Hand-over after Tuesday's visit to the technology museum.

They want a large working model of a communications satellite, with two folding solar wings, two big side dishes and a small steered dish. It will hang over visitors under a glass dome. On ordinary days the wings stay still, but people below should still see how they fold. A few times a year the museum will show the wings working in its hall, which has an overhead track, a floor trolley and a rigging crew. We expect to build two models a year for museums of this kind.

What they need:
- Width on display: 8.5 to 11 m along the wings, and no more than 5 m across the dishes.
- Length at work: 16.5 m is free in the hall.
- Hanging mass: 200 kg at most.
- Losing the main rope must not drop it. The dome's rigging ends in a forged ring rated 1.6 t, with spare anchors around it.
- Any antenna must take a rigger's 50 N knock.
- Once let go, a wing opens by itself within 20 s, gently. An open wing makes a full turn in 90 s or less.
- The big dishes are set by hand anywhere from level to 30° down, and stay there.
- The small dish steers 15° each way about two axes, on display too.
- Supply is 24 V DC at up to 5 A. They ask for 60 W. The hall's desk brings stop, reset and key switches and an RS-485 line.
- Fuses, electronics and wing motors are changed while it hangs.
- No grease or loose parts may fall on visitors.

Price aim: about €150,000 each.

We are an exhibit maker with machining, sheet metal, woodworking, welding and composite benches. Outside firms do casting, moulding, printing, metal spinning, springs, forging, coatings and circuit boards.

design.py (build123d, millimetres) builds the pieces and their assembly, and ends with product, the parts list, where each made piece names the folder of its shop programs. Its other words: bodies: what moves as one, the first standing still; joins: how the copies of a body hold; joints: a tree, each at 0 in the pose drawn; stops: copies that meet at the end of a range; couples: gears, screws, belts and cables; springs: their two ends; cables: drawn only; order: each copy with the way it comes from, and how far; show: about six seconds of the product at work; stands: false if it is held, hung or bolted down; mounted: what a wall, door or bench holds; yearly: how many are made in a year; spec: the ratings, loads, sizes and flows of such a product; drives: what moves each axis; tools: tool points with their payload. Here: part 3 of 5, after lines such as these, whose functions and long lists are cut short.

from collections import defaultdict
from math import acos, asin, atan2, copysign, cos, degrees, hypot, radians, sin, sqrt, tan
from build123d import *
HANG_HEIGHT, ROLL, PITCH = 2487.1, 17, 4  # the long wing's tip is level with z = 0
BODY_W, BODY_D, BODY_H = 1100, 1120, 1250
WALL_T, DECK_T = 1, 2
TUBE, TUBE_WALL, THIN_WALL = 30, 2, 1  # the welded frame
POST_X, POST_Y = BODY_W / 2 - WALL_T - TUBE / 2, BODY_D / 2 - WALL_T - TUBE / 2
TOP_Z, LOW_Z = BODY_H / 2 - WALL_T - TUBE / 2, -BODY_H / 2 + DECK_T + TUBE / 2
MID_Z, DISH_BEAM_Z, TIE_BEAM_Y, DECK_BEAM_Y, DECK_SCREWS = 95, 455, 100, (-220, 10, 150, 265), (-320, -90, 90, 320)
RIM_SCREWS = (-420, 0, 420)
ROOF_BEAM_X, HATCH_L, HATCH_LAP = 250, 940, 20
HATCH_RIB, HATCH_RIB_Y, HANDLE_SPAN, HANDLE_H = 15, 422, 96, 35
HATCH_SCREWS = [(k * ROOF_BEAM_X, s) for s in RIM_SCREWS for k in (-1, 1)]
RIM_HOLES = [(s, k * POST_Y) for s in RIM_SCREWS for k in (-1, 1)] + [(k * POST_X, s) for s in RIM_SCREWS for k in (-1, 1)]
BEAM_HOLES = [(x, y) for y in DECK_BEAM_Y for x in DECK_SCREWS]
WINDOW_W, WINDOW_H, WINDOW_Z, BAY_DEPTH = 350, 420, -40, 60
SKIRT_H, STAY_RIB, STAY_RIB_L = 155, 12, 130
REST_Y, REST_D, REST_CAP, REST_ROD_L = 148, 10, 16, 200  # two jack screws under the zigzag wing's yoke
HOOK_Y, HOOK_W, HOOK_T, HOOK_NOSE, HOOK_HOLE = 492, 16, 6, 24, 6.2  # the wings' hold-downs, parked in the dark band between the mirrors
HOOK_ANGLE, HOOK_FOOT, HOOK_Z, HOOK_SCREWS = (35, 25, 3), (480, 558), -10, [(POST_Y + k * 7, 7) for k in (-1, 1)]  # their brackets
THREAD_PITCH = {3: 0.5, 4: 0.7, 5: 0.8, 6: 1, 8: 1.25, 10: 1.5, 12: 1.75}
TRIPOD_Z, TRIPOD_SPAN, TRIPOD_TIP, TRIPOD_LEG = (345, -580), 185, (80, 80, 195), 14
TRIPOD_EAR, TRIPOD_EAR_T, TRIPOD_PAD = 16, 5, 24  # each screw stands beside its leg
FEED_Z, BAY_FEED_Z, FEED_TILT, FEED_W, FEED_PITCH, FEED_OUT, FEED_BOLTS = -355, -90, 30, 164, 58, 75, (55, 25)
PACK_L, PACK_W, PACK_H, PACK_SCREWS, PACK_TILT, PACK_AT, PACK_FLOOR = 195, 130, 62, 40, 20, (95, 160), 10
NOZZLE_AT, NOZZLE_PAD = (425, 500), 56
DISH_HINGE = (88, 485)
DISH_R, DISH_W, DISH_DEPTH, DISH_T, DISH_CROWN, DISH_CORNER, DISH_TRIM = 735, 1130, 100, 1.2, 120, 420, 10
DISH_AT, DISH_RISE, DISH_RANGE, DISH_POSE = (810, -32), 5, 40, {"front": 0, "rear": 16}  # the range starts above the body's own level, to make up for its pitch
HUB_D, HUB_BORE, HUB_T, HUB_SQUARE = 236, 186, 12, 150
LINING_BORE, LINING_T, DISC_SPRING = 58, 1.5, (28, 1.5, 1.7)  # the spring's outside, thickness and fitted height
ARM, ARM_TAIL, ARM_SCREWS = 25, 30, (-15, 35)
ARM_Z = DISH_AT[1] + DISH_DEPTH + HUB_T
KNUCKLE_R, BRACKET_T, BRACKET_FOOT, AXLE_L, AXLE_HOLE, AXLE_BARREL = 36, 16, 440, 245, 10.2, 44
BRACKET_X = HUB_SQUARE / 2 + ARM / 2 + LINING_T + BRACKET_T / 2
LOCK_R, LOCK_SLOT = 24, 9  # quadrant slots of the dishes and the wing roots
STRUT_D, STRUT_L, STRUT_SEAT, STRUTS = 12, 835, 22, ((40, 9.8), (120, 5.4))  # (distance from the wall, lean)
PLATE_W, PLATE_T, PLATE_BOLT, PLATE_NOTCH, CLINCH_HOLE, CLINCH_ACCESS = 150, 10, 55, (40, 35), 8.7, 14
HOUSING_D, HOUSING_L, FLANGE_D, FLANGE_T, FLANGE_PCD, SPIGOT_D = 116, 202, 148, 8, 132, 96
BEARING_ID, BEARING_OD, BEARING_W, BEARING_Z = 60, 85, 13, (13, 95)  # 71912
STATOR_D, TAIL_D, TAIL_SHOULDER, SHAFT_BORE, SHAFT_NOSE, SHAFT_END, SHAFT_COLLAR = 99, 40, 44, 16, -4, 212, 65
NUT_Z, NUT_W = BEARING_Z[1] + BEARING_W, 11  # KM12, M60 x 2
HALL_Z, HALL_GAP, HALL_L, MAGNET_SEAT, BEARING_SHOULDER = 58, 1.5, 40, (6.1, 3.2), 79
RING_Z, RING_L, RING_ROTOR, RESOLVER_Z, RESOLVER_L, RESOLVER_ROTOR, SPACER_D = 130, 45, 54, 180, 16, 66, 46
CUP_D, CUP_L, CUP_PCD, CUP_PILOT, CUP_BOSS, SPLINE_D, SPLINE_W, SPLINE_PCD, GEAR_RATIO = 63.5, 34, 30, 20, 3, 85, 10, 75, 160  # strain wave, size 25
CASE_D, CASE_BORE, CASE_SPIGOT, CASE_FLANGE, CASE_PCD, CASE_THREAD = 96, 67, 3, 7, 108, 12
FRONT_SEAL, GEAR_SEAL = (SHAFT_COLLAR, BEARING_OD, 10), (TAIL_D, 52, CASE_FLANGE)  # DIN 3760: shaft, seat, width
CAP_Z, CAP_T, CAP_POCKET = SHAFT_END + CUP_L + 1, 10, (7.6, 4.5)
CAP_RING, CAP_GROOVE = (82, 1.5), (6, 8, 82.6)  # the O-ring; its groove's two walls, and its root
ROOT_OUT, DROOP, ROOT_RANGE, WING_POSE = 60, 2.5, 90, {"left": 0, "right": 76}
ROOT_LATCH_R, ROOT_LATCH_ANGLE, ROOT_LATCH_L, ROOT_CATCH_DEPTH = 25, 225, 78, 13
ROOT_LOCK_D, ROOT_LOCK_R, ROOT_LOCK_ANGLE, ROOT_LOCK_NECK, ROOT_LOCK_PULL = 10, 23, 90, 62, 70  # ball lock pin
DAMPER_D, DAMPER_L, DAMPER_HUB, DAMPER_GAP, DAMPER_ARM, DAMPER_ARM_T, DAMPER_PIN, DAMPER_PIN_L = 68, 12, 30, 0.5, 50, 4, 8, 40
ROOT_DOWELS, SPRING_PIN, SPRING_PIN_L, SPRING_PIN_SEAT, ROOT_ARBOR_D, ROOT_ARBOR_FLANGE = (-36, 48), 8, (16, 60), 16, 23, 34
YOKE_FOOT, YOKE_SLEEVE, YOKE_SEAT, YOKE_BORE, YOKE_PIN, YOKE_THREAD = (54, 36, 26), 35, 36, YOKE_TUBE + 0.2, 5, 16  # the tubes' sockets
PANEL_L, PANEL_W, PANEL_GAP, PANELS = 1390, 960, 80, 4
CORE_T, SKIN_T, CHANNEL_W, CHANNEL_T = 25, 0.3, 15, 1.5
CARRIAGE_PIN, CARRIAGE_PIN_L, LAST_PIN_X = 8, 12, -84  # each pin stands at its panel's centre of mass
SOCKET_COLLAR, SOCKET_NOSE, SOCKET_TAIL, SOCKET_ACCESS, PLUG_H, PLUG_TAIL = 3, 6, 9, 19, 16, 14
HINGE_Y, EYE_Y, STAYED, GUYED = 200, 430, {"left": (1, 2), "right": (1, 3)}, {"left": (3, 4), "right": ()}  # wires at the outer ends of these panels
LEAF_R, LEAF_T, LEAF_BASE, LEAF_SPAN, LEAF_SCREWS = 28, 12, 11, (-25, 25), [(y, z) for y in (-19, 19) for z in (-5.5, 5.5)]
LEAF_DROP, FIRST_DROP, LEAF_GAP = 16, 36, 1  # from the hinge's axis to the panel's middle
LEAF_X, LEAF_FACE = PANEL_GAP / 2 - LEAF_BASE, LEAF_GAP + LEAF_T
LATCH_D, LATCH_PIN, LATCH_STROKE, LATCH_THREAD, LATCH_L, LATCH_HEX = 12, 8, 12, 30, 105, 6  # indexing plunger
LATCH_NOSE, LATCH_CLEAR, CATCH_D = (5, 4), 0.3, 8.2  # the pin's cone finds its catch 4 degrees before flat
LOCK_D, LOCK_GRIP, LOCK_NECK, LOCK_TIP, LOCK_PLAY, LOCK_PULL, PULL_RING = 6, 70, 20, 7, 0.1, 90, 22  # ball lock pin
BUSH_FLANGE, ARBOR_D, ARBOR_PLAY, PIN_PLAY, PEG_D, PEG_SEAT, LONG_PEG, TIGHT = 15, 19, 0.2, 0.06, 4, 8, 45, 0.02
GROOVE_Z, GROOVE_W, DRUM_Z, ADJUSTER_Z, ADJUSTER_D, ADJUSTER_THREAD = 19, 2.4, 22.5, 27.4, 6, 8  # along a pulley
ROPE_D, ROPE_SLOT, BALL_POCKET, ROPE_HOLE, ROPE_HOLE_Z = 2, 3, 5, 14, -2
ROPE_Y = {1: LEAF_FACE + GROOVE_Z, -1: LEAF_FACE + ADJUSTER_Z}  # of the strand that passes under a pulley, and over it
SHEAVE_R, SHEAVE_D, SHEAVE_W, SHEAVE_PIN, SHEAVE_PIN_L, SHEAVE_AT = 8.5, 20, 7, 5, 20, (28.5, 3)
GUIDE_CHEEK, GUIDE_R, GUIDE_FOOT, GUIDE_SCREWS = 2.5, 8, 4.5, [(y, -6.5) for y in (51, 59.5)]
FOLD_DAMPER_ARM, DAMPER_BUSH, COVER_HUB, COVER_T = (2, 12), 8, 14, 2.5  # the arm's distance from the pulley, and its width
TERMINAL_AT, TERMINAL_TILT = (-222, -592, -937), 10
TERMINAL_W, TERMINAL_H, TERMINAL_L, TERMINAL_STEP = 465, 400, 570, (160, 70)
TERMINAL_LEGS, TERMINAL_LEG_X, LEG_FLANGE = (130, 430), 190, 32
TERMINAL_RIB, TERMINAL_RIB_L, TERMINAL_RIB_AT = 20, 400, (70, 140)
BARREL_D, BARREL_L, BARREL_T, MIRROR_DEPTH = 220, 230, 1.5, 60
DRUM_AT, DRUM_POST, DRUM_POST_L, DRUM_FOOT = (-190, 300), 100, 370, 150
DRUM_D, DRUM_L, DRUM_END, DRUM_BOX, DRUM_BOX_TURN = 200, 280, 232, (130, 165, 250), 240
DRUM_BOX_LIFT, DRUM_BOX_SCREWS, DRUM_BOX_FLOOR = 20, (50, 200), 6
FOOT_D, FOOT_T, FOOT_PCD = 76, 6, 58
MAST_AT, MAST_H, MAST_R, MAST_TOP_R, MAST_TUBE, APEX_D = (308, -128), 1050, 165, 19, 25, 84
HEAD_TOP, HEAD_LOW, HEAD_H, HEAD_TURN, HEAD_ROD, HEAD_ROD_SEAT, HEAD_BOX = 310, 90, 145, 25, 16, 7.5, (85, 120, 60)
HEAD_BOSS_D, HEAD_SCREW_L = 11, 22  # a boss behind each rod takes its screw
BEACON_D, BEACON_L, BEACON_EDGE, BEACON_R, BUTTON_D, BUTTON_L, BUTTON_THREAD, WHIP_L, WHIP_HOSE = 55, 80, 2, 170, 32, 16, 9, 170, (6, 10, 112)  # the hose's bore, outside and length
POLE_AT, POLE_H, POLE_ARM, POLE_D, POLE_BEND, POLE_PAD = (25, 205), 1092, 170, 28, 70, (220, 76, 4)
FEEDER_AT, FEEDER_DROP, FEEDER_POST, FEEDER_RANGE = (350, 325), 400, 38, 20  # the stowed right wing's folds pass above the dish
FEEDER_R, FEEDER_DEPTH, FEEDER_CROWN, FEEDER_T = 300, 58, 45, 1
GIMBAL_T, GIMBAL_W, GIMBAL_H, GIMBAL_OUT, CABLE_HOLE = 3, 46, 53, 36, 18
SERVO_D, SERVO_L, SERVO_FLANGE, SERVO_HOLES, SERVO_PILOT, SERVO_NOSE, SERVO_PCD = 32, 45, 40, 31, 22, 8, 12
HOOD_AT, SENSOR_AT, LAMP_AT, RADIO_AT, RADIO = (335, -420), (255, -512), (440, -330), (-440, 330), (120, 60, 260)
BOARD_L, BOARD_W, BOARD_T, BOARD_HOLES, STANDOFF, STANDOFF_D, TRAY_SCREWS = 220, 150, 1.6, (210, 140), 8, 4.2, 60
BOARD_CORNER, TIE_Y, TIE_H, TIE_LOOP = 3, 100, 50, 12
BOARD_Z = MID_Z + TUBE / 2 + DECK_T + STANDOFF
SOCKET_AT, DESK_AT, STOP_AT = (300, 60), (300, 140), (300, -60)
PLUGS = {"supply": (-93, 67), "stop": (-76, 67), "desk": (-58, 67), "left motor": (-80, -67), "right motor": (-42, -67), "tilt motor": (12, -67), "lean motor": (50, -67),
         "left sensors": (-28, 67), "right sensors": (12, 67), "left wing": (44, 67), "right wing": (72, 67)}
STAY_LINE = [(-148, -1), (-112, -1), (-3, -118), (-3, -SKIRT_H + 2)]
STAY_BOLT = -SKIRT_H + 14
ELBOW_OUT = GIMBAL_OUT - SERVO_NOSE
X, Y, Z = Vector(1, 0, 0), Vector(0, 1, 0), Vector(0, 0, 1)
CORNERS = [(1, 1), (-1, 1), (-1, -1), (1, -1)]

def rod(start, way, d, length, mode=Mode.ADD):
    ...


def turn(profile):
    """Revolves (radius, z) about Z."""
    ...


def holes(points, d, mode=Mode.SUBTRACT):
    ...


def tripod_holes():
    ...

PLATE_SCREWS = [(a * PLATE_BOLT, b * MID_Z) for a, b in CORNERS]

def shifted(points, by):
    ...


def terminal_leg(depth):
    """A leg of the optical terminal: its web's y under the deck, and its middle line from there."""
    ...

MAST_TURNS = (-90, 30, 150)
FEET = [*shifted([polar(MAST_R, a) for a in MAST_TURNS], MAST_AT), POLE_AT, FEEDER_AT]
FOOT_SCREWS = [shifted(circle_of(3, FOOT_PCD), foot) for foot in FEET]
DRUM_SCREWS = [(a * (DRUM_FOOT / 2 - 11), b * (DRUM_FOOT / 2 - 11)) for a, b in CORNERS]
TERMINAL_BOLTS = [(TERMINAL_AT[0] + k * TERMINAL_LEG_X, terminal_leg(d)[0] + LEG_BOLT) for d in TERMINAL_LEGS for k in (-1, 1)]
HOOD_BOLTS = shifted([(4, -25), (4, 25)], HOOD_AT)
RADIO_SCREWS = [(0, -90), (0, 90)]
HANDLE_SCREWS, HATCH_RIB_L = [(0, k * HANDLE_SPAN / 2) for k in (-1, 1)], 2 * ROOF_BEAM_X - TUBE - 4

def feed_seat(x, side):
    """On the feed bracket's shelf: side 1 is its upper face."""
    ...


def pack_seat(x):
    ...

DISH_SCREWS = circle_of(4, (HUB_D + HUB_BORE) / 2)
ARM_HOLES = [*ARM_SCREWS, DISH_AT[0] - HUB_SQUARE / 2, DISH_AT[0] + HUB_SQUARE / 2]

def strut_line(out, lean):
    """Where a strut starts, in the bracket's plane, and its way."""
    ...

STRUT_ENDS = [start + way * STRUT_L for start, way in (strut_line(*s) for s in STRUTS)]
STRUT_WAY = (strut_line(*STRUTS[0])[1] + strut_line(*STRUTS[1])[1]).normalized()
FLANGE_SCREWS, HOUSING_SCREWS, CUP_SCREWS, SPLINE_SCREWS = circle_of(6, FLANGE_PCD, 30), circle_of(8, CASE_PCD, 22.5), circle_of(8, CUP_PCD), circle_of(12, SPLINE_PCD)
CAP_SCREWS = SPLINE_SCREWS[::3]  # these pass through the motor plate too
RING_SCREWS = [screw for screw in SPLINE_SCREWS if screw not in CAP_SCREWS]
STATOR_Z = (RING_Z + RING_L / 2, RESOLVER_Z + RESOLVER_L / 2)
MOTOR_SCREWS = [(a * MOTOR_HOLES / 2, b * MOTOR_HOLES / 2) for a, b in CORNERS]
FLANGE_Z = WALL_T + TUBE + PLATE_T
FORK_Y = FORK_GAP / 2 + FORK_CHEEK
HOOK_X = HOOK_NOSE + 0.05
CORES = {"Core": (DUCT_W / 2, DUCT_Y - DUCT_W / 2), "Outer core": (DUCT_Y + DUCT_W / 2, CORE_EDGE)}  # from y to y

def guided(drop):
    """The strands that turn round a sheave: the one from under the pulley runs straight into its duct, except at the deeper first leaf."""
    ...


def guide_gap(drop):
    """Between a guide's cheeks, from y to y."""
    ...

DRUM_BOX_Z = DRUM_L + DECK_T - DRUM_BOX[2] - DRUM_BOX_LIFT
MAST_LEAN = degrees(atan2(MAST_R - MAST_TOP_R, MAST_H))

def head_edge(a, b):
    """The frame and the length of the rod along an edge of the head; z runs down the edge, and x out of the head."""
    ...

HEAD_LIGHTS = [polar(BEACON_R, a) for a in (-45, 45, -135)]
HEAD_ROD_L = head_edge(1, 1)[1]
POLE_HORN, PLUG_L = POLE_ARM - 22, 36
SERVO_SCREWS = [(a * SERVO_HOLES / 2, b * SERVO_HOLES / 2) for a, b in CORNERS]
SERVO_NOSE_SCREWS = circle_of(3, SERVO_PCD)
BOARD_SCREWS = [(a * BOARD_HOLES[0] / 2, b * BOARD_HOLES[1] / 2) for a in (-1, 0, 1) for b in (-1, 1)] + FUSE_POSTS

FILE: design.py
# ---------------------------------------------------------------- standard parts
def make_screw(d, length, head_d, head_h):
    with BuildPart() as screw:
        turn([(0, -length), (d / 2 - 0.5, -length), (d / 2, 0.5 - length), (d / 2, 0), (head_d / 2, 0), (head_d / 2, head_h - 0.4), (head_d / 2 - 0.4, head_h), (0, head_h)])
        with BuildSketch(Plane.XY.offset(head_h)):
            RegularPolygon(0.4 * d, 6, major_radius=False)
        extrude(amount=-head_h / 2, mode=Mode.SUBTRACT)
    return screw.part


def make_cap_screw(d, length):
    return make_screw(d, length, {3: 5.5, 4: 7, 6: 10, 8: 13}[d], d)


def make_button_screw(d, length):
    """ISO 7380."""
    r, rim, top = d / 2, {4: 3.8, 6: 5.25}[d], 0.55 * d
    with BuildPart() as screw:
        turn([(0, -length), (r - 0.5, -length), (r, 0.5 - length), (r, 0), (rim, 0), (rim, top / 4), (0.8 * rim, 0.7 * top), (0.45 * d, top), (0, top)])
        with BuildSketch(Plane.XY.offset(top)):
            RegularPolygon(d / 3, 6, major_radius=False)
        extrude(amount=-d / 3, mode=Mode.SUBTRACT)
    return screw.part


def make_carriage_pin():
    """An ISO 7379 shoulder screw; a carriage's swivel hooks under its head, and its shoulder stands on z = 0."""
    with BuildPart() as screw:
        r, head = CARRIAGE_PIN / 2, CARRIAGE_PIN_L + 5.5
        turn([(0, -11), (2.5, -11), (3, -10.5), (3, 0), (r, 0), (r, CARRIAGE_PIN_L), (6.5, CARRIAGE_PIN_L), (6.5, head), (0, head)])
        with BuildSketch(Plane.XY.offset(head)):
            RegularPolygon(2, 6, major_radius=False)
        extrude(amount=-3, mode=Mode.SUBTRACT)
    return screw.part


def make_tapping_screw(length):
    with BuildPart() as screw:
        turn([(0, -length), (0.4, -length), (2.1, 3.4 - length), (2.1, 0), (4, 0), (4, 2), (2.6, 3.5), (0, 3.5)])
    return screw.part


def make_nut(d, flats, height):
    with BuildPart() as nut:
        with BuildSketch():
            RegularPolygon(flats / 2, 6, major_radius=False)
            holes([(0, 0)], d)
        extrude(amount=height)
    return nut.part


def make_clinch_nut():
    with BuildPart() as nut:
        shank = CLINCH_HOLE / 2
        turn([(3, -0.9), (shank, -0.9), (shank, 0), (5.5, 0), (5.5, 4), (3, 4)])
    return nut.part


def make_stud(d, length, way=-1):
    with BuildPart() as stud:
        rod((0, 0, 0), Z * way, d, length)
    return stud.part


def make_clip(groove, outside, t):
    with BuildPart() as clip:
        with BuildSketch():
            Circle(outside / 2)
            holes([(0, 0)], groove)
            Rectangle(outside, 0.85 * groove, align=(Align.MIN, Align.CENTER), mode=Mode.SUBTRACT)
        extrude(amount=t)
    return clip.part


def make_eye_bolt(d, length, inner, outer):
    """DIN 580: the collar is as wide as the ring's hole, and stands on z = 0."""
    with BuildPart() as eye:
        rod((0, 0, 0), -Z, d, length)
        rod((0, 0, 0), Z, inner, 0.8 * d)
        with Locations(Plane.XZ.shift_origin((0, 0, outer / 2 + 0.5))):
            Torus((outer + inner) / 4, (outer - inner) / 4)
    return eye.part


# ---------------------------------------------------------------- what is made, and what is bought
ALU, SHEET, PROFILE, NYLON = "aluminium 6061-T6", "aluminium 5052-H32", "aluminium 6063-T6", "PA12"
BLACK, GOLD, SILVER, PALE, RED = "#16181c paint", "gold", "aluminium", "#c4c6c6 paint", "#b01e28 paint"
pieces = {}


def made(material, finish, *names, folder=None):
    for name in names:
        pieces[name] = {"folder": folder or name.lower().replace(" ", "_"), "material": material, "finish": finish}


def bought(name, what, **more):
    pieces[name] = {"bought": what, **more}


def thread(male, d, pitch, start, end):
    return {"male": male, "d": d, "pitch": pitch, "from": list(start), "to": list(end)}


made(PROFILE, SILVER, "Post", "Cross rail", "Side rail", "Cross beam", "Side beam", "Tray beam", "Roof beam", "Hatch rib")
made(ALU, SILVER, "Eye block", "Root plate", "Drive housing", "Gear case", "Motor plate", "Dish barrel", "Strut end", "Dish knuckle", "Ion thruster", "Root fork", "Root pulley", "Hinge pulley", "Rotor spacer", "Stay eye")
made(ALU, SILVER, "Right insert", "Left insert", "Bar tenon", "Tip spindle", "Pulley cover", "Yoke rest")
made("aluminium 7075-T6", SILVER, "Drive shaft", "Hinge leaf", "First leaf")
made(SHEET, BLACK, "Front wall", "Rear wall", "Side wall", "Deck", "Roof", "Hatch", "Feed bay", "Drum foot", "Foot", "Dish")
made(SHEET, "polished aluminium", "Radiator")
made(SHEET, PALE, "Skirt", "Sensor hood", "Feeder dish")
made(SHEET, GOLD, "Skirt stay", "Feed bracket", "Back skin", "Terminal case", "Terminal floor", "Terminal side", "Long leg", "Short leg", "Drum lid", "Mast apex")
made(SHEET, SILVER, "Tray", "Spider", "Gimbal cradle", "Gimbal elbow", "Gimbal hanger", "Front skin", "Pole pad", "Thruster pad", "Tripod pad")
made(SHEET, "#4a4446 paint", "Barrel mirror", "Drum end")
made(ALU, GOLD, "Feed can", "Horn", "Root lug", "Yoke tube", "Yoke socket", "Yoke bar", "End bar", "Tip bar", "Mast leg", "Head rod", "Pole plug")
made(PROFILE, GOLD, "Edge channel", "Last channel", "Barrel", "Drum", "Terminal rib", "Stay rib")
made("aluminium 6061-T4", GOLD, "Pole")
made(ALU, GOLD, "Corner thruster", folder="horn")
made(ALU, RED, "Beacon", "Button")
made(ALU, BLACK, "Dish hub", "Dish bracket", "Dish strut", "Hook")
made(PROFILE, BLACK, "Dish arm", "Drum post", "Feeder post", "Radio case", "Hook bracket")
made(NYLON, BLACK, "Tripod", "Mast head")
made(NYLON, "white plastic", "Rope guide", "First guide", "Root guide", "Fairlead", "Slot plug")
made(NYLON, "#c9a23f paint", "Thruster bracket", "Drum box", "Head box")
made("phosphor bronze", "phosphor bronze", "Root bush", "Hinge bush")
made("stainless steel 420", "stainless steel", "Root pin", "Hinge pin")
made("acetal (POM)", "black plastic", "Root arbor", "Hinge arbor")
made("spring steel", "steel", "Root spring", "Wound root spring", "Hinge spring", "Wound hinge spring")
made("FR4", "green plastic", "Control board")
for name in ("Hinge spring", "Wound hinge spring"):
    pieces[name]["flexible"] = True
pieces["Drive shaft"]["threads"] = [thread(True, BEARING_ID, 2, (0, 0, NUT_Z - 3), (0, 0, NUT_Z + NUT_W))]
pieces["Mast apex"]["threads"] = [thread(False, 6, 1, (0, 0, FOOT_T), (0, 0, 0))]

for size in ("M3x6", "M3x8", "M4x8", "M4x12", "M4x16", "M4x20", "M4x30", "M6x8", "M6x12", "M6x16", "M6x20", "M6x25", "M6x35", "M6x40", "M6x80", "M8x30"):
    bought(f"Screw {size}", f"ISO4762 {size}")
for name, what in {"Tapping screw": "TAPPING 4.2x13", "Long tapping screw": f"TAPPING 4.2x{HEAD_SCREW_L}",
                   "Nut M6": "ISO7040 M6", "Nut M10": "ISO7040 M10", "Set screw": "ISO4026 M5x10", "Stud": "ROD M6x20", "Whip": f"ROD M6x{WHIP_L}", "Rest rod": f"ROD M6x{REST_ROD_L}", "Dish axle": f"ROD M10x{AXLE_L}",
                   "Peg": f"ISO2338 {PEG_D}x{2 * PEG_SEAT}", "Long peg": f"ISO2338 {PEG_D}x{LONG_PEG}", "Damper pin": f"ISO2338 {DAMPER_PIN}x{DAMPER_PIN_L}",
                   "Short spring pin": f"ISO2338 {SPRING_PIN}x{SPRING_PIN_L[0]}", "Long spring pin": f"ISO2338 {SPRING_PIN}x{SPRING_PIN_L[1]}", "Hinge clip": "DIN6799 6", "Root clip": "DIN6799 8",
                   "Leaf screw": "ISO4762 M6x25", "Eye screw": "ISO7380 M6x20", "Edge screw": "ISO7380 M4x12", "Stop screw": "ISO4026 M8x25", "Washer M8": "ISO7089 M8",
                   "Yoke pin": f"ISO2338 {YOKE_PIN}x{YOKE_SLEEVE}", "Sheave axle": f"ISO2338 {SHEAVE_PIN}x{SHEAVE_PIN_L}", "Clinch nut": "CLINCH M6",
                   "Wave washer": "DIN137 M6", "Nylon washer": "NYLON M6", "O-ring": f"ORING {CAP_RING[0]}x{CAP_RING[1]}",
                   "Magnet": "MAGNET 6x3", "Standoff": f"STANDOFF M3x{STANDOFF + DECK_T}"}.items():
    bought(name, what)
bought("Dish screw", "ISO7380 M6x12", finish="blackened steel")
STEEL, STAINLESS = {"material": "steel", "finish": "steel"}, {"material": "stainless steel", "finish": "stainless steel"}
BEARING, GEAR = "angular contact ball bearing 71912, 60 x 85 x 13", f"strain wave reducer, size 25, {GEAR_RATIO}:1"
MOTOR = "two-phase stepper motor NEMA 23, 24 V 1.5 A 1.8 N m, 4.7 ohm 20 mH, with a power-off brake of 1.5 N m"
RING = "through-bore slip ring 40 x 99, 3 modules of 2 circuits, 24 V 5 A"
RESOLVER = "frameless resolver 40 x 99 with built-in exciter and 14-bit converter, 5 V, SPI"
SERVO = "stepper actuator 24 V 0.4 A, 9 ohm, with 100:1 strain wave gearbox and encoder"
bought("Bearing inner", BEARING, grams=70, **STEEL)
bought("Bearing outer", BEARING, grams=120, **STEEL)
bought("Lock nut", "lock nut KM12, M60 x 2", grams=160, threads=[thread(False, 60, 2, (0, 0, 0), (0, 0, NUT_W))], **STEEL)
bought("Flexspline", GEAR, grams=100, **STEEL)
bought("Circular spline", GEAR, grams=200, **STEEL)
bought("Wave generator", GEAR, grams=120, **STEEL)
for name, (shaft, seat, width) in (("Front seal", FRONT_SEAL), ("Gear seal", GEAR_SEAL)):
    bought(name, f"radial shaft seal DIN 3760 A, {shaft} x {seat} x {width}, NBR", grams=round(0.05 * seat * width), material="NBR rubber", finish="black rubber")
bought("Motor", MOTOR, grams=1100, material="steel", finish="black paint")
bought("Motor rotor", MOTOR, grams=350, **STEEL)
bought("Slip ring stator", RING, grams=350, material="aluminium", finish="black paint")
bought("Slip ring rotor", RING, grams=150, material="brass", finish="brass")
bought("Resolver stator", RESOLVER, grams=280, material="steel", finish="copper")

bought("Resolver rotor", RESOLVER, grams=140, **STEEL)
bought("Hall sensor", "Hall sensor M8 x 1, 5 V", grams=15, threads=[thread(True, 8, 1, (0, 0, 0), (0, 0, HALL_L))], **STEEL)
bought("Wide washer", "washer ISO 7093 M6, 6.4 x 18 x 1.6", grams=3, **STEEL)
bought("Dish washer", "black washer ISO 7093 M6, 6.4 x 18 x 1.6", grams=3, material="steel", finish="blackened steel")
bought("Disc spring", "disc spring DIN 2093, 28 x 10.2 x 1.5, free height 2.2", grams=6, material="spring steel", finish="blackened steel")
bought("Friction lining", f"friction lining ring {2 * KNUCKLE_R} x {LINING_BORE} x {LINING_T}", grams=4, material="phenolic", finish="dark grey plastic")
bought("Handle", f"bow handle, {HANDLE_SPAN} centres, M4", grams=30, material="aluminium", finish="black paint", threads=[thread(False, 4, 0.7, (x, y, 0), (x, y, 10)) for x, y in HANDLE_SCREWS])
bought("Sensor nut", "thin nut M8 x 1", grams=3, threads=[thread(False, 8, 1, (0, 0, 0), (0, 0, 4))], **STEEL)
bought("Servo", SERVO, grams=150, material="aluminium", finish="black paint", threads=[thread(False, 3, 0.5, (x, y, 0), (x, y, -6)) for x, y in SERVO_SCREWS])
bought("Servo output", SERVO, grams=30, threads=[thread(False, 3, 0.5, (x, y, SERVO_NOSE), (x, y, SERVO_NOSE - 7)) for x, y in SERVO_NOSE_SCREWS], **STEEL)
for name, length in (("Latch", LATCH_L), ("Root latch", ROOT_LATCH_L)):
    what = f"indexing plunger M{LATCH_D} x {length}, sprung with 20 N, hardened cone-nosed pin {LATCH_PIN} x {LATCH_STROKE}, with pull ring, rest position and position switch 24 V 1 A"
    bought(name, what, grams=round(0.6 * length), threads=[thread(True, LATCH_D, THREAD_PITCH[LATCH_D], (0, 0, 0), (0, 0, LATCH_THREAD))], **STEEL)
    bought(f"{name} pin", what, grams=round(0.3 * length), **STEEL)
bought("Lock pin", f"ball lock pin {LOCK_D} x {LOCK_GRIP}, hardened, with pull ring, 17 kN in single shear", grams=35, **STAINLESS)
bought("Root lock pin", f"ball lock pin {ROOT_LOCK_D} x {2 * FORK_Y}, hardened, with pull ring, 88 kN in double shear", grams=70, **STAINLESS)
DAMPER = "viscous rotary damper with hollow hub and torque arm, one way, 40 N m s/rad, 25 N m"
FOLD_DAMPER = "viscous rotary damper with hollow hub and torque arm, one way, 15 N m s/rad, 8 N m"
bought("Damper", DAMPER, grams=220, **STEEL)
bought("Damper hub", DAMPER, grams=55, **STEEL)
bought("Fold damper", FOLD_DAMPER, grams=40, **STEEL)
bought("Fold damper hub", FOLD_DAMPER, grams=50, **STEEL)
bought("Damper bush", f"polyurethane bush {SHEAVE_PIN} x {DAMPER_BUSH} x {DAMPER_ARM_T}, 95 Shore A", grams=0.2, material="TPU", finish="black rubber")
bought("Sheave", f"ball bearing rope sheave {SHEAVE_PIN} x {SHEAVE_D} x {SHEAVE_W}, for {ROPE_D} mm rope", grams=10, **STAINLESS)
bought("Rope adjuster", f"slotted cable adjuster M{ADJUSTER_D} with lock nut", grams=4, threads=[thread(True, ADJUSTER_D, THREAD_PITCH[ADJUSTER_D], (0, 0, 0), (0, 0, -ADJUSTER_THREAD))], **STAINLESS)
bought("Carriage pin", f"shoulder screw ISO 7379, {CARRIAGE_PIN} x {CARRIAGE_PIN_L}, M6", grams=12, threads=[thread(True, 6, 1, (0, 0, 0), (0, 0, -11))], **STEEL)
for name, grams in zip(CORES, (238, 235)):
    bought(name, f"aluminium honeycomb 5052, 4.8 mm cell, 32 kg/m3, {CORE_T} thick, cut {CORES[name][1] - CORES[name][0]:g} wide", grams=grams, material="aluminium", finish="aluminium")
PLASTIC = {"material": "PA6", "finish": "black plastic"}
bought("Cable tie", "self-adhesive stand-off with cable tie", grams=2, **PLASTIC)
bought("Whip hose", f"NBR rubber hose {WHIP_HOSE[0]} x {WHIP_HOSE[1]}, cut {WHIP_HOSE[2]} long", grams=7, material="NBR rubber", finish="black rubber")
bought("Grommet", f"flanged cable bushing {CABLE_HOLE} x 14", grams=1, **PLASTIC)
bought("Harness socket", "panel socket M8 x 1, A-coded, 4 poles, 30 V 3 A", grams=6, material="brass", finish="nickel", threads=[thread(True, 8, 1, (0, 0, 0), (0, 0, -SOCKET_TAIL))])
bought("Harness plug", "angled plug M8, A-coded, 4 poles, 30 V 3 A, snap-in", grams=4, **PLASTIC)
bought("Cell field", "thin-film solar laminate 318 x 930, 1.5 V 3 W", grams=130, material="PET", finish="#232848 plastic")
bought("Lifting eye", "eye bolt DIN 580 M10", grams=110, threads=[thread(True, 10, 1.5, (0, 0, 0), (0, 0, -17))], **STEEL)
for name, what in (("Socket", "panel socket M16, 2 poles, 24 V 8 A"), ("Desk socket", "panel socket M16, 8 poles, 24 V 2 A")):
    bought(name, what, grams=25, threads=[thread(True, 16, 1.5, (0, 0, 0), (0, 0, -10))], **STEEL)
bought("Socket nut", "lock nut M16 x 1.5", grams=6, threads=[thread(False, 16, 1.5, (0, 0, 0), (0, 0, 4))], **STEEL)
bought("Stop button", "emergency stop button 22 mm, latching, 24 V 3 A", grams=50, material="PA6", finish="red plastic", threads=[thread(True, 22, 1, (0, 0, 0), (0, 0, -10))])
bought("Button nut", "lock nut M22 x 1", grams=4, threads=[thread(False, 22, 1, (0, 0, 0), (0, 0, 5))], **PLASTIC)

# ---------------------------------------------------------------- where each copy stands, and how it gets there
BODY = Pos(0, 0, HANG_HEIGHT) * Rot(0, -ROLL, 0) * Rot(PITCH, 0, 0)
DECK = BODY * Pos(0, 0, -BODY_H / 2)
places, bodies = defaultdict(list), defaultdict(list, frame=[])
latches, lock_pins, axles = defaultdict(list), defaultdict(dict), {}
joins, joints, couples, stops, springs, drives, cables, order = ([] for _ in range(8))


def at(origin, z=Z, x=None):
    return Location(Plane(origin, x_dir=x, z_dir=z))


def spot(frame, point=(0, 0, 0)):
    return [round(v, 3) for v in (frame * Pos(*point)).position]


def heading(frame, way):
    return [round(v, 6) for v in (frame * Pos(*way)).position - frame.position]


def place(name, where, body="frame"):
    places[name].append(where)
    copy = f"{name}-{len(places[name])}"
    bodies[body].append(copy)
    return copy


def put(steps, copies, frame=None, way=Z, travel=60):
    """One step of the assembly: the copies come from that side."""
    step = {"put": copies if isinstance(copies, list) else [copies]}
    steps.append(step if frame is None else {**step, "from": heading(frame, way), "travel": travel})
    return copies


def fit(steps, name, where, way=Z, travel=60, body="frame"):
    """Places a copy, which comes along one of its own axes."""
    return put(steps, place(name, where, body), where, way, travel)


def fasten(steps, name, seats, body="frame", travel=50):
    """Screws, nuts and pins that go in along their axes, side by side."""
    return put(steps, [place(name, seat, body) for seat in seats], seats[0], Z, travel)


def reach(steps, copies, *moves):
    """A step inside the body: moves are (frame, vector), from the copies' place outward."""
    steps.append({"put": copies, "path": [heading(frame, move) for frame, move in moves]})


def join(how, first, *others):
    joins.extend([first, other, how] for other in others)


def group(name, steps, frame, way, travel, into=order, **more):
    into.append({"group": name, "steps": steps})
    put(into, "@" + name, frame, way, travel)
    into[-1].update(more)


def hinge(name, on, moves, frame, axis, span=None, **more):
    joints.append({"name": name, "type": "hinge", "on": on, "moves": moves, "at": spot(frame), "axis": heading(frame, axis), **({"range": span} if span else {}), **more})


def lead(d, finish, *points):
    """A cable through (body, frame, point, direction)."""
    cables.append({"d": d, "finish": finish, "through": [[body, spot(frame, p), heading(frame, Vector(way).normalized())] for body, frame, p, way in points]})


def bolts(steps, seats, grip, body="frame"):
    """M6 bolts with their nuts, through a grip."""
    fasten(steps, "Screw M6x16", seats, body, 80)
    fasten(steps, "Nut M6", [seat * at((0, 0, -grip), -Z) for seat in seats], body, 14)


# The wing drives' frames: z inward, y up. The dish walls' frames: y outward, z up.
DRIVES = {"left": BODY * at((-BODY_W / 2, 0, 0), X, Y), "right": BODY * at((BODY_W / 2, 0, 0), -X, -Y)}
FACES = {"front": BODY * Rot(0, 0, 180) * Pos(0, BODY_D / 2, 0), "rear": BODY * Pos(0, BODY_D / 2, 0)}


def build_nutted_tube(name, seat, across):
    steps = []
    tube = put(steps, place(name, seat))
    join("press", tube, *fasten(steps, "Clinch nut", [seat * at((0, TUBE_WALL - TUBE / 2, k * across), Y) for k in (-1, 1)]))
    group(tube, steps, seat, Y, 60)
    return tube


def build_frame():
    """All seams are TIG welds. The model hangs overhead, so every screw in a tapped hole is set with medium thread locker."""
    posts, blocks, tubes = {}, {}, {}
    for a, b in CORNERS:
        posts[a, b] = fit(order, "Post", BODY * at((a * POST_X, b * POST_Y, 0), Z, X * b), Z, 100)
        blocks[a, b] = fit(order, "Eye block", BODY * Pos(a * POST_X, b * POST_Y, TOP_Z))
        join("weld", posts[a, b], blocks[a, b])
    for k in (-1, 1):
        for name, z, ends, nuts in (("Side rail", LOW_Z, posts, REST_Y if k > 0 else None), ("Side rail", TOP_Z, blocks, None),
                                    ("Side beam", -MID_Z, posts, PLATE_BOLT), ("Side beam", MID_Z, posts, PLATE_BOLT)):
            up = 1 if z > 0 else -1
            seat = BODY * at((k * POST_X, 0, z), Y * k * up, Z * up)
            tubes[k, z] = build_nutted_tube(name, seat, nuts) if nuts else put(order, place(name, seat), BODY, X * k)
            join("weld", tubes[k, z], ends[k, -1], ends[k, 1])
        for z, ends in ((LOW_Z, posts), (TOP_Z, blocks), (DISH_BEAM_Z, posts)):
            up = 1 if z > 0 else -1
            tubes["dish", k, z] = put(order, place("Cross rail", BODY * at((0, k * POST_Y, z), -X * k * up, Z * up)), BODY, Y * k)
            join("weld", tubes["dish", k, z], ends[-1, k], ends[1, k])
    for name, y, z in (("Cross beam", TIE_BEAM_Y, -MID_Z), ("Tray beam", 0, MID_Z), *(("Cross beam", y, LOW_Z) for y in DECK_BEAM_Y)):
        out = Z if z > 0 else -Z
        join("weld", put(order, place(name, BODY * at((0, y, z), X, out)), BODY, out), tubes[-1, z], tubes[1, z])
    for k in (-1, 1):
        join("weld", put(order, place("Roof beam", BODY * at((k * ROOF_BEAM_X, 0, TOP_Z), Y, Z)), BODY, Z), tubes["dish", -1, TOP_Z], tubes["dish", 1, TOP_Z])
    return posts, tubes


def build_drive(side):
    drive, steps, shaft_body, rotor_body = DRIVES[side], [], f"{side} shaft", f"{side} rotor"
    along = lambda z: drive * Pos(0, 0, z)
    reach(order, [place("Root plate", along(WALL_T + TUBE))], (drive, Z * 20), (BODY, -Z * 40), (BODY, -Y * 250), (drive, Z * 330), (BODY, Z * 800))
    reach(order, [place("Screw M6x20", along(FLANGE_Z) * Pos(x, y)) for x, y in PLATE_SCREWS], (drive, Z * 330), (BODY, Z * 800))
    housing = put(steps, place("Drive housing", drive))
    rings = [[place("Bearing inner", along(z), shaft_body), place("Bearing outer", along(z))] for z in BEARING_Z]
    put(steps, rings[0], drive, -Z, 30)
    inner = []
    shaft = put(inner, place("Drive shaft", drive, shaft_body))
    join("glue", shaft, fit(inner, "Magnet", drive * at((BEARING_ID / 2 - MAGNET_SEAT[1], 0, HALL_Z), X), Z, 10, shaft_body))
    group(f"{side} shaft", inner, drive, -Z, 220, steps)
    put(steps, rings[1], drive, Z, 150)
    for ring_in, ring_out in rings:
        join("press", shaft, ring_in)
        join("press", housing, ring_out)
    join("glue", shaft, fit(steps, "Lock nut", along(NUT_Z), Z, 140, shaft_body))  # thread locker, once the preload is set
    for unit, z in (("Slip ring", RING_Z), ("Resolver", RESOLVER_Z)):
        rotor, stator = put(steps, [place(f"{unit} rotor", along(z), shaft_body), place(f"{unit} stator", along(z))], drive, Z, 120)
        join("glue", shaft, rotor)  # retaining compound
        if unit == "Slip ring":
            fit(steps, "Rotor spacer", along(RING_Z + RING_L), Z, 70, shaft_body)
    fasten(steps, "Set screw", [drive * at((-STATOR_D / 2 + 0.03 - 10, 0, z), -X) for z in STATOR_Z], travel=15)
    for k in (-1, 1):
        join("glue", housing, fit(steps, "Hall sensor", drive * at((k * (BEARING_ID / 2 + HALL_GAP), 0, HALL_Z), X * k), Z, 30))  # thread locker, once the gap is set
        fit(steps, "Sensor nut", drive * at((k * HOUSING_D / 2, 0, HALL_Z), X * k), Z, 20)
    join("glue", housing, fit(steps, "Slot plug", drive, Z, 70))
    join("press", housing, fit(steps, "Front seal", along(BEARING_Z[0] - FRONT_SEAL[2] - 1), -Z, 30))
    own = []
    case = put(own, place("Gear case", drive))
    join("press", case, fit(own, "Gear seal", along(HOUSING_L), Z, 70))
    group(f"{side} gear case", own, drive, Z, 30, steps)
    fasten(steps, "Screw M4x16", [along(HOUSING_L + CASE_FLANGE) * Pos(x, y) for x, y in HOUSING_SCREWS], travel=80)
    # The gear goes together as its maker asks: both splines first, greased, and the wave generator last, while it is slowly turned.
    cup = fit(steps, "Flexspline", along(SHAFT_END), Z, 60, shaft_body)
    fasten(steps, "Screw M6x12", [along(SHAFT_END + CUP_BOSS) * Pos(x, y) for x, y in CUP_SCREWS], shaft_body, 70)
    fit(steps, "Circular spline", along(CAP_Z - SPLINE_W), Z, 30)
    fasten(steps, "Screw M4x20", [along(CAP_Z) * Pos(x, y) for x, y in RING_SCREWS])
    cap, face = [], along(CAP_Z + CAP_T)
    put(cap, place("Motor plate", along(CAP_Z)))
    fit(cap, "O-ring", along(CAP_Z + sum(CAP_GROOVE[:2]) / 2), Z, 10)
    motor, rotor = put(cap, [place("Motor", face), place("Motor rotor", face, rotor_body)], drive, Z, 30)
    fasten(cap, "Screw M4x12", [face * Pos(x, y, 5) for x, y in MOTOR_SCREWS], travel=90)
    wave = fit(cap, "Wave generator", along(CAP_Z - SPLINE_W), -Z, 20, rotor_body)
    join("glue", rotor, wave)  # the flat drives it, and retaining compound keeps it on
    group(f"{side} motor", cap, drive, Z, 40, steps)
    fasten(steps, "Screw M4x30", [face * Pos(x, y) for x, y in CAP_SCREWS], travel=160)
    order.append({"group": f"{side} drive", "steps": steps})
    reach(order, [f"@{side} drive"], (drive, Z * 60), (BODY, Y * 250), (drive, Z * 330), (BODY, Z * 750))
    screws = [place("Screw M6x16", along(FLANGE_Z + FLANGE_T) * Pos(x, y)) for x, y in FLANGE_SCREWS]
    reach(order, screws, (drive, Z * 330), (BODY, Y * 250), (BODY, Z * 750))
    hinge(f"{side} turn", "frame", shaft_body, drive, -Z, [-180, 180])
    hinge(f"{side} motor", "frame", rotor_body, face, -Z)
    couples.append({"follows": f"{side} motor", "drive": f"{side} turn", "ratio": -GEAR_RATIO, "between": [wave, cup], "unit": True})
    # The gear is rated 67 N m. Set to 1.1 A and geared at 70%, the motor gives 100 N m from rest, and 85 at this speed, for which it needs 20 V.
    drives.append({"joint": f"{side} turn", "by": [motor, rotor], "rated": 67, "peak": 100, "speed": 5, "brake": True})


def build_deck():
    put(order, place("Deck", DECK), BODY, -Z)
    skirt_at = DECK * at((BODY_W / 2, 0, 0), -Y, X)
    put(order, place("Skirt", skirt_at), BODY, -Z)
    stays = put(order, [place("Skirt stay", skirt_at * Pos(0, 0, k * POST_Y)) for k in (-1, 1)], BODY, -Z)
    doubled = lambda x, y: x == POST_X or x == RIM_SCREWS[-1]
    fasten(order, "Tapping screw", [DECK * at((x, y, -DECK_T * doubled(x, y)), -Z) for x, y in RIM_HOLES + BEAM_HOLES], travel=20)
    bolts(order, [skirt_at * at((0, STAY_BOLT, k * POST_Y), X) for k in (-1, 1)], 2 * DECK_T)
    top, low = (Vector(*point) for point in STAY_LINE[1:3])
    for k, stay in zip((-1, 1), stays):
        join("glue", stay, fit(order, "Stay rib", skirt_at * at((top + low) / 2 + Z * k * POST_Y, low - top, Z) * Pos(0, (DECK_T + STAY_RIB) / 2), Y, 30))


def inside(points):
    return [DECK * Pos(x, y, DECK_T) for x, y in points]


def build_terminal():
    """The case is TIG welded along its edges, and the legs are spot welded."""
    frame = BODY * Pos(*TERMINAL_AT) * Rot(TERMINAL_TILT, 0, 0)
    section, nose, steps = frame * at((0, 0, 0), X, Y), frame * at((0, 0, 0), -Y, X), []
    case = put(steps, place("Terminal case", section))
    for name, depth in zip(("Long leg", "Short leg"), TERMINAL_LEGS):
        for k in (-1, 1):
            join("weld", case, put(steps, place(name, DECK * at((TERMINAL_AT[0] + k * TERMINAL_LEG_X, terminal_leg(depth)[0], 0), X, Y)), frame, Z))
    barrel = fit(steps, "Barrel", nose)
    floor = put(steps, place("Terminal floor", section), frame, -Z)
    join("weld", case, barrel, floor)
    for z, k in ((TERMINAL_W / 2 - WALL_T, 1), (-TERMINAL_W / 2, -1)):
        join("weld", fit(steps, "Terminal side", section * Pos(0, 0, z), Z * k), case, floor)
    join("weld", floor, *put(steps, [place("Terminal rib", frame * at((0, y, -(TERMINAL_H + TERMINAL_RIB) / 2), X, Y)) for y in TERMINAL_RIB_AT], frame, -Z))
    join("glue", barrel, fit(steps, "Barrel mirror", nose * Pos(0, 0, BARREL_L - MIRROR_DEPTH), Z, 80))
    mouth, cross = nose * Pos(0, 0, BARREL_L), []
    spider = put(cross, place("Spider", mouth))
    fit(cross, "Button", mouth * Pos(0, 0, DECK_T))
    fasten(cross, "Screw M6x8", [mouth * at((0, 0, 0), -Z)])
    group("spider", cross, mouth, Z, 30, steps)
    join("weld", barrel, spider)  # three tacks; it shuts the mirror in
    group("terminal", steps, BODY, -Z, 100)
    fasten(order, "Screw M6x16", inside(TERMINAL_BOLTS))
    for x, y in TERMINAL_BOLTS:
        reach(order, [place("Nut M6", DECK * at((x, y, -DECK_T), -Z))], (BODY, -Z * 14), (BODY, X * (250 if x > TERMINAL_AT[0] else -250)))


def build_drum():
    frame, steps, seats = DECK * at((*DRUM_AT, 0), -Z, X), [], {}
    last, z = put(steps, place("Drum foot", frame)), FOOT_T
    for name, length in (("Drum post", DRUM_POST_L), ("Drum lid", DECK_T), ("Drum", DRUM_L), ("Drum end", DECK_T)):
        seats[name] = frame * Pos(0, 0, z) * Rot(0, 0, -DRUM_BOX_TURN * (name == "Drum"))
        copy = fit(steps, name, seats[name])
        join("weld", last, copy)
        last, z = copy, z + length
    box = seats["Drum"] * Pos(0, 0, DRUM_BOX_Z)
    join("glue", "Drum-1", fit(steps, "Drum box", box, X, 120))
    fasten(steps, "Tapping screw", [box * at((DRUM_D / 2 + DRUM_BOX_FLOOR, 0, z), X) for z in DRUM_BOX_SCREWS], travel=80)
    group("drum", steps, BODY, -Z, 100)
    fasten(order, "Screw M6x8", inside(shifted(DRUM_SCREWS, DRUM_AT)))


def foot(steps, point):
    return fit(steps, "Foot", DECK * Pos(*point, -FOOT_T))


def build_mast():
    steps, tip = [], DECK * Pos(*MAST_AT, -FOOT_T - MAST_H)
    apex = put(steps, place("Mast apex", tip * Pos(0, 0, -FOOT_T)))
    for angle, point in zip(MAST_TURNS, FEET):
        leg = fit(steps, "Mast leg", tip * Rot(0, 0, angle) * Pos(MAST_TOP_R, 0, 0) * Rot(0, MAST_LEAN, 0))
        join("weld", leg, apex, foot(steps, point))
    frame, head_steps = tip * Pos(0, 0, -FOOT_T) * Rot(0, 0, HEAD_TURN), []
    head = put(head_steps, place("Mast head", frame))
    for a, b in CORNERS:
        edge = frame * Location(head_edge(a, b)[0])
        join("glue", head, fit(head_steps, "Head rod", edge, Z, HEAD_ROD_L + 20))
        fasten(head_steps, "Long tapping screw", [edge * at((HEAD_ROD / 2 - HEAD_ROD_SEAT, 0, HEAD_ROD_L / 2), X)])
    slope = degrees(atan2(HEAD_H, (HEAD_TOP - HEAD_LOW) / 2))
    for angle in (0, -90):
        seat = frame * Rot(0, 0, angle) * Pos((HEAD_TOP + HEAD_LOW) / 4, 0, -HEAD_H / 2) * Rot(0, 180 - slope, 0)
        join("glue", head, fit(head_steps, "Head box", seat))
    for name, (x, y) in zip(("Beacon", "Beacon", "Button"), HEAD_LIGHTS):
        join("glue", head, fit(head_steps, "Stud", frame * Pos(x, y, 7), Z, 30))
        join("glue", head, fit(head_steps, name, frame * Pos(x, y, 0), Z, 30))
    group("mast head", head_steps, frame, -Z, 120, steps)
    join("glue", apex, fit(steps, "Whip", frame * Pos(0, 0, FOOT_T), -Z, 170))  # thread locker
    fit(steps, "Nut M6", frame * at((0, 0, -HEAD_H), -Z), Z, 140)
    join("glue", "Whip-1", fit(steps, "Whip hose", frame * at((0, 0, -HEAD_H - 7), -Z), Z, 60))  # pushed over the rod's end below the nut; it gives way to a knock
    group("mast", steps, BODY, -Z, 100)
    fasten(order, "Screw M6x8", inside(sum(FOOT_SCREWS[:3], [])))


def build_pole():
    steps, frame = [], DECK * Pos(*POLE_AT, -FOOT_T)
    pole = put(steps, place("Pole", frame))
    join("weld", pole, foot(steps, POLE_AT))
    join("glue", pole, fit(steps, "Pole plug", frame * at((0, -POLE_ARM, -POLE_H), Y, X), -Z, 50))
    arm = frame * Pos(0, -POLE_HORN, -POLE_H)
    fit(steps, "Horn", arm * Pos(0, 0, POLE_D / 2))
    fasten(steps, "Screw M6x40", [arm * at((0, 0, -POLE_D / 2), -Z)])
    group("pole", steps, BODY, -Z, 100)
    join("glue", "Deck-1", fit(order, "Pole pad", inside([POLE_AT])[0]))
    fasten(order, "Screw M6x12", [seat * Pos(0, 0, POLE_PAD[2]) for seat in inside(FOOT_SCREWS[3])])


GIMBAL = DECK * Pos(*FEEDER_AT, -FEEDER_DROP)
SERVOS = {"tilt": GIMBAL * at((-GIMBAL_OUT, 0, 0), X, Z), "lean": GIMBAL * at((0, ELBOW_OUT + GIMBAL_T, 0), Y, Z)}


def build_feeder():
    steps = []
    post = put(steps, place("Feeder post", GIMBAL * Pos(0, 0, GIMBAL_H)))
    base, cradle = foot(steps, FEEDER_AT), put(steps, place("Gimbal cradle", GIMBAL * at((0, 0, 0), -Y, X)), BODY, -Z)
    join("weld", post, base, cradle)
    join("glue", cradle, fit(steps, "Grommet", GIMBAL * at((0, 0, GIMBAL_H - GIMBAL_T), -Z)))
    links = (("tilt", "frame", "feeder elbow", "Gimbal elbow", GIMBAL), ("lean", "feeder elbow", "feeder dish", "Gimbal hanger", GIMBAL * at((0, 0, 0), X, Y)))
    for axis, on, moves, name, where in links:
        seat = SERVOS[axis]
        unit = put(steps, [place("Servo", seat, on), place("Servo output", seat, moves)], seat, -Z, 80)
        fasten(steps, "Screw M3x8", [seat * Pos(x, y, GIMBAL_T) for x, y in SERVO_SCREWS], on, 15)
        put(steps, place(name, where, moves), BODY, -Z)
        fasten(steps, "Screw M3x8", [seat * Pos(x, y, SERVO_NOSE + GIMBAL_T) for x, y in SERVO_NOSE_SCREWS], moves, 15)
        hinge(f"feeder {axis}", on, moves, GIMBAL, X if axis == "tilt" else Y, [-FEEDER_RANGE, FEEDER_RANGE])
        drives.append({"joint": f"feeder {axis}", "by": unit, "rated": 2, "peak": 4, "speed": 30, "brake": False})
    fit(steps, "Feeder dish", GIMBAL * Pos(0, 0, -GIMBAL_H - FEEDER_DEPTH), -Z, 60, "feeder dish")
    crown = GIMBAL * at((0, 0, -GIMBAL_H - FEEDER_T), -Z)
    fit(steps, "Wide washer", crown, Z, 60, "feeder dish")
    bolts(steps, [crown * Pos(0, 0, 1.6)], 1.6 + FEEDER_T + GIMBAL_T, "feeder dish")
    group("feeder", steps, BODY, -Z, 100)
    fasten(order, "Screw M6x8", inside(FOOT_SCREWS[4]))
    join("glue", base, fit(order, "Grommet", inside([FEEDER_AT])[0]))


def build_sensors():
    put(order, place("Sensor hood", DECK * at((*HOOD_AT, 0), -Y, X)), BODY, -Z)
    bolts(order, inside(HOOD_BOLTS), 2 * DECK_T)
    for name, point in (("Feed can", SENSOR_AT), ("Beacon", LAMP_AT)):
        fit(order, name, DECK * at((*point, 0), -Z))
    fasten(order, "Screw M6x12", inside([SENSOR_AT, LAMP_AT]))
    put(order, place("Radio case", DECK * at((*RADIO_AT, -RADIO[1] / 2), -Y, X)), BODY, -Z)
    fasten(order, "Tapping screw", inside(shifted(RADIO_SCREWS, RADIO_AT)))


def build_board():
    steps, tray_at = [], BODY * Pos(0, 0, MID_Z + TUBE / 2)
    tray = put(steps, place("Tray", tray_at))
    join("press", tray, *fasten(steps, "Standoff", [tray_at * Pos(x, y) for x, y in BOARD_SCREWS], travel=15))  # self-clinching
    join("glue", tray, *fasten(steps, "Cable tie", [tray_at * Pos(x, copysign(TIE_Y, y), DECK_T) for x, y in PLUGS.values()]))
    group("tray", steps, BODY, Z, 600)
    fasten(order, "Tapping screw", [tray_at * Pos(k * TRAY_SCREWS, 0, DECK_T) for k in (-1, 1)])
    fit(order, "Control board", BODY * Pos(0, 0, BOARD_Z), Z, 600)
    fasten(order, "Screw M3x6", [BODY * Pos(x, y, BOARD_Z + BOARD_T) for x, y in BOARD_SCREWS])


def build_side_wall(side, posts, tubes):
    k, outward = -1 if side == "left" else 1, DRIVES[side] * Rot(0, 180, 0)
    wall = fit(order, "Side wall", outward * Pos(0, 0, -WALL_T))
    join("glue", wall, posts[k, -1], posts[k, 1], *(tubes[k, z] for z in (LOW_Z, -MID_Z, MID_Z, TOP_Z)))
    join("glue", wall, *fasten(order, "Radiator", [outward * Rot(0, 0, a) for a in (0, 180)]))
    stops.append({"joint": f"{side} hook", "at": 0, "between": [build_hook(side), wall]})
    frame, steps = BODY * Rot(0, 0, 90 - 90 * k) * Pos(BODY_W / 2, 0, TOP_Z), []
    put(steps, place("Thruster bracket", frame))
    for x in PACK_AT:
        seat = frame * Location(pack_seat(x))
        fit(steps, "Ion thruster", seat)
        fit(steps, "Wide washer", seat * at((0, 0, -PACK_FLOOR), -Z))
        fasten(steps, "Screw M6x25", [seat * at((0, 0, -PACK_FLOOR - 1.6), -Z)])
    group(f"{side} thrusters", steps, frame, X, 60)
    fasten(order, "Tapping screw", [frame * at((-WALL_T - TUBE_WALL, s * PACK_SCREWS, 0), -X) for s in (-1, 1)])


def build_hook(side):
    """Parked flat on the wall. It is swung out of the way before the wing is folded, and then back over the last panel's edge, square to the wall."""
    frame, body, steps = DRIVES[side] * at((0, HOOK_Z, 0), X, -Z), f"{side} hook", []
    pivot = frame * at((HOOK_X, HOOK_ANGLE[2], -HOOK_Y), Y, Z)
    bracket = put(steps, place("Hook bracket", frame))
    fit(steps, "Nylon washer", pivot, Z, 30)
    hook = fit(steps, "Hook", pivot * Pos(0, 0, 1.6), Z, 30, body)
    washer = fit(steps, "Wave washer", pivot * Pos(0, 0, 1.6 + HOOK_T), Z, 30)
    fit(steps, "Screw M6x20", pivot * Pos(0, 0, 1.6 + HOOK_T + 0.5), Z, 40)
    fit(steps, "Nut M6", pivot * at((0, 0, -HOOK_ANGLE[2]), -Z), Z, 20)
    group(body, steps, frame, X, 40)
    fasten(order, "Tapping screw", [frame * at((HOOK_ANGLE[2], z - HOOK_Z, -y), X) for y, z in HOOK_SCREWS])
    corner = (HOOK_X - HOOK_ANGLE[2], HOOK_FOOT[1] - HOOK_Y)
    swing = round(180 + degrees(atan2(*corner) - asin(HOOK_W / 2 / hypot(*corner))), 1)
    hinge(body, "frame", body, pivot, Z, [0, swing], holds_by=[washer, hook])
    stops.append({"joint": body, "at": swing, "between": [hook, bracket]})
    return hook


def build_feed(name, frame, into):
    section, steps = frame * at((0, 0, 0), X, Y), []
    put(steps, place("Feed bracket", section))
    seat = lambda k, side: section * Location(feed_seat(k * FEED_PITCH, side))
    fasten(steps, "Feed can", [seat(k, -1) for k in (-1, 0, 1)])
    fasten(steps, "Screw M6x12", [seat(k, 1) for k in (-1, 1)], travel=20)
    fit(steps, "Stud", seat(0, 1) * Pos(0, 0, 9), Z, 20)
    fit(steps, "Horn", seat(0, 1))
    group(f"{name} feed", steps, frame, Y, 120, into)
    bolts(into, [frame * at((k * FEED_BOLTS[0], DECK_T, FEED_BOLTS[1]), Y) for k in (-1, 1)], DECK_T + WALL_T)


def build_dish_wall(name, posts, tubes):
    """The wall is fitted out on the bench; once it is on, all its screws are driven from outside."""
    face, k, steps = FACES[name], -1 if name == "front" else 1, []
    wall = put(steps, place(f"{name.title()} wall", face * at((0, -WALL_T, 0), Y, -X)))
    if name == "rear":
        join("glue", wall, put(steps, place("Feed bay", face * Pos(0, -WALL_T, WINDOW_Z)), face, -Y))
    join("glue", wall, *fasten(steps, "Tripod pad", [face * at((x, -WALL_T, z), -Y) for x, z in tripod_holes() if abs(x) != POST_X]))
    build_feed(name, face * (Pos(0, 0, FEED_Z) if name == "front" else Pos(0, -WALL_T - BAY_DEPTH, BAY_FEED_Z)), steps)
    group(f"{name} wall", steps, face, Y, 100)
    join("glue", wall, posts[-1, k], posts[1, k], *(tubes["dish", k, z] for z in (LOW_Z, DISH_BEAM_Z, TOP_Z)))
    corners = [face * at((a * POST_X, 0, z), Y, {(1, 1): -Z, (1, -1): -X, (-1, 1): X, (-1, -1): Z}[a, 1 if z > 0 else -1]) for a in (-1, 1) for z in TRIPOD_Z]
    fasten(order, "Tripod", corners)
    fasten(order, "Tapping screw", [face * at((x, TRIPOD_EAR_T, z), Y) for x, z in tripod_holes()])

def build_dish(name):
    face, body, brackets = FACES[name], f"{name} dish", []
    for k in (-1, 1):
        section, steps = face * at((k * BRACKET_X, 0, 0), X, Y), []
        brackets.append(put(steps, place("Dish bracket", section)))
        struts = [fit(steps, "Dish strut", section * at(*strut_line(*strut)), Z, 30) for strut in STRUTS]
        end = fit(steps, "Strut end", section * at((STRUT_ENDS[0] + STRUT_ENDS[1]) / 2 - STRUT_WAY * 10, STRUT_WAY, Z.cross(STRUT_WAY)), Z, 30)
        join("glue", brackets[-1], *struts)
        join("glue", end, *struts)
        group(f"{name} bracket {len(brackets)}", steps, face, Y, 60)
    screws = [place("Screw M6x16", face * at((k * BRACKET_X, -WALL_T - TUBE_WALL, z), -Y)) for k in (-1, 1) for z in (DISH_BEAM_Z, TOP_Z)]
    reach(order, screws, (face, -Y * 150), (face, Z * 300))
    pivot = face * Pos(0, *DISH_HINGE)
    arm, steps = pivot * Rot(-DISH_POSE[name], 0, 0), []
    dish = put(steps, place("Dish", arm * Pos(0, *DISH_AT), body))
    join("glue", dish, fit(steps, "Dish hub", arm * Pos(0, DISH_AT[0], DISH_AT[1] + DISH_DEPTH), Z, 30, body))
    crown = [arm * at((x, DISH_AT[0] + y, DISH_AT[1] + DISH_DEPTH - DISH_T), -Z) for x, y in DISH_SCREWS]
    fasten(steps, "Dish washer", crown, body)
    fasten(steps, "Dish screw", [seat * Pos(0, 0, 1.6) for seat in crown], body)
    sides = (-HUB_SQUARE / 2, HUB_SQUARE / 2)
    put(steps, [place("Dish arm", arm * at((x, 0, ARM_Z + ARM / 2), Y, Z), body) for x in sides], arm, Z)
    knuckles = put(steps, [place("Dish knuckle", arm * at((x, 0, 0), X, Y), body) for x in sides], arm, -Z)
    fasten(steps, "Screw M6x12", [arm * Pos(x, y, ARM_Z + TUBE_WALL) for x in sides for y in ARM_HOLES], body)
    for k, knuckle in zip((-1, 1), knuckles):
        lining = fit(steps, "Friction lining", arm * at((k * (HUB_SQUARE + ARM) / 2, 0, 0), X * k), Z, 20, body)
        join("glue", knuckle, lining)
    group(body, steps, face, Y + Z, 200)
    reach(order, [place("Dish barrel", arm * at((0, 0, 0), X), body)], (face, -Z * 300), (face, Y * 600))
    outer = BRACKET_X + BRACKET_T / 2
    fit(order, "Dish axle", pivot * at((AXLE_L / 2, 0, 0), X), Z, 240)
    for k in (-1, 1):  # with the clamp screws slack, 3 kN from the disc springs holds 65 N m on the linings; the dish asks 44
        end = pivot * at((k * outer, 0, 0), X * k)
        fit(order, "Disc spring", end, Z, 25)
        fit(order, "Nut M10", end * Pos(0, 0, DISC_SPRING[2]), Z, 20)
        seat = arm * at((k * outer, 0, LOCK_R), X * k)
        fit(order, "Washer M8", seat, Z, 20, body)
        lock = fit(order, "Screw M8x30", seat * Pos(0, 0, 1.6), Z, 40, body)
    span = [-DISH_RISE - DISH_POSE[name], DISH_RANGE - DISH_RISE - DISH_POSE[name]]
    hinge(body, "frame", body, pivot, -X, span, holds_by=[lining, brackets[1]])
    stops.extend({"joint": body, "at": end, "between": [lock, brackets[1]]} for end in span)


def build_roof():
    frame, steps = BODY * Pos(0, 0, BODY_H / 2), []
    roof = put(steps, place("Roof", frame * Pos(0, 0, -WALL_T)))
    seats = [frame * Pos(a * NOZZLE_AT[0], b * NOZZLE_AT[1]) for a, b in CORNERS]
    join("glue", roof, *fasten(steps, "Thruster pad", [seat * at((0, 0, -WALL_T), -Z) for seat in seats]))
    fasten(steps, "Corner thruster", seats)
    fasten(steps, "Screw M6x12", [seat * at((0, 0, -WALL_T - DECK_T), -Z) for seat in seats])
    for name, nut, point in (("Socket", "Socket nut", SOCKET_AT), ("Desk socket", "Socket nut", DESK_AT), ("Stop button", "Button nut", STOP_AT)):
        fit(steps, name, frame * Pos(*point))
        fit(steps, nut, frame * at((*point, -WALL_T), -Z))
    group("roof", steps, BODY, Z, 100)
    fasten(order, "Tapping screw", [frame * Pos(x, y) for x, y in RIM_HOLES])
    steps = []
    hatch = put(steps, place("Hatch", frame))
    join("glue", hatch, *put(steps, [place("Hatch rib", frame * at((0, k * HATCH_RIB_Y, -HATCH_RIB / 2), X, Y)) for k in (-1, 1)], frame, -Z))
    fit(steps, "Handle", frame * Pos(0, 0, WALL_T))
    fasten(steps, "Screw M4x8", [frame * at((x, y, 0), -Z) for x, y in HANDLE_SCREWS])
    group("hatch", steps, BODY, Z, 60)
    fasten(order, "Tapping screw", [frame * Pos(x, y, WALL_T) for x, y in HATCH_SCREWS])
    return fasten(order, "Lifting eye", [frame * Pos(a * POST_X, b * POST_Y) * Rot(0, 0, 45 * a * b) for a, b in CORNERS])


def leaf_frames(link, toward, inside_z):
    """The frames of a link's two leaves on one fold line, by the way their pulleys face: y = 1 or -1. That is outward, and the springs and latches lie between the hinges."""
    return {s: link * at((0, s * HINGE_Y, 0), Z * inside_z, X * toward) for s in (-1, 1)}


def fit_guide(steps, frame, body, drop):
    """Gives the sheave's axle."""
    own, (x, z) = [], SHEAVE_AT
    guide = put(own, place("First guide" if drop == FIRST_DROP else "Rope guide", frame, body))
    for sense in guided(drop):
        put(own, place("Sheave", frame * at((x, -ROPE_Y[sense], z), Y), body), frame, -X, 25)
    axle = fit(own, "Sheave axle", frame * at((x, guide_gap(drop)[1] + GUIDE_CHEEK, z), -Y), -Z, 25, body)
    join("glue", guide, axle)
    group(guide, own, frame, -X, 80, steps)
    fasten(steps, "Screw M4x12", [frame * at((PANEL_GAP / 2 - GUIDE_FOOT, -y, z), -X) for y, z in GUIDE_SCREWS], body, 80)
    return axle


def fit_leaves(steps, frames, body, roped, name="Hinge leaf", drop=LEAF_DROP, screw="Leaf screw"):
    """roped: the leaves that a rope loop passes. Their screws are drawn to 10 N m, 9 kN each."""
    leaves = {}
    for s, frame in frames.items():
        own = []
        leaves[s] = put(own, place(name, frame, body))
        join("press", leaves[s], fit(own, "Hinge bush", frame * at((0, LEAF_GAP, 0), Y), -Z, 15, body))
        group(leaves[s], own, frame, -X, 40, steps)
    fasten(steps, screw, [frame * at((LEAF_X, y, z - drop), -X) for frame in frames.values() for y, z in LEAF_SCREWS], body, 100)
    for s in roped:
        axles[leaves[s]] = fit_guide(steps, frames[s] * Pos(0, 0, -drop), body, drop)
    return leaves


def pin_seat(frame, point, y, way):
    """The frame of a latch or lock pin at (x, z) about a hinge's axis; its ring lies along the circle, clear of the coil."""
    return frame * at((point[0], y, point[1]), way, (-point[1], 0, point[0]))


def slide(name, on, seat, span, **more):
    joints.append({"name": name, "type": "slide", "on": on, "moves": name, "at": spot(seat), "axis": heading(seat, Z), "range": span, **more})


def latch_lift(side):
    """On a folded wing the latch pins ride on the other link, until their catches come round."""
    return LATCH_STROKE - LATCH_CLEAR + 0.05 if WING_POSE[side] else 0
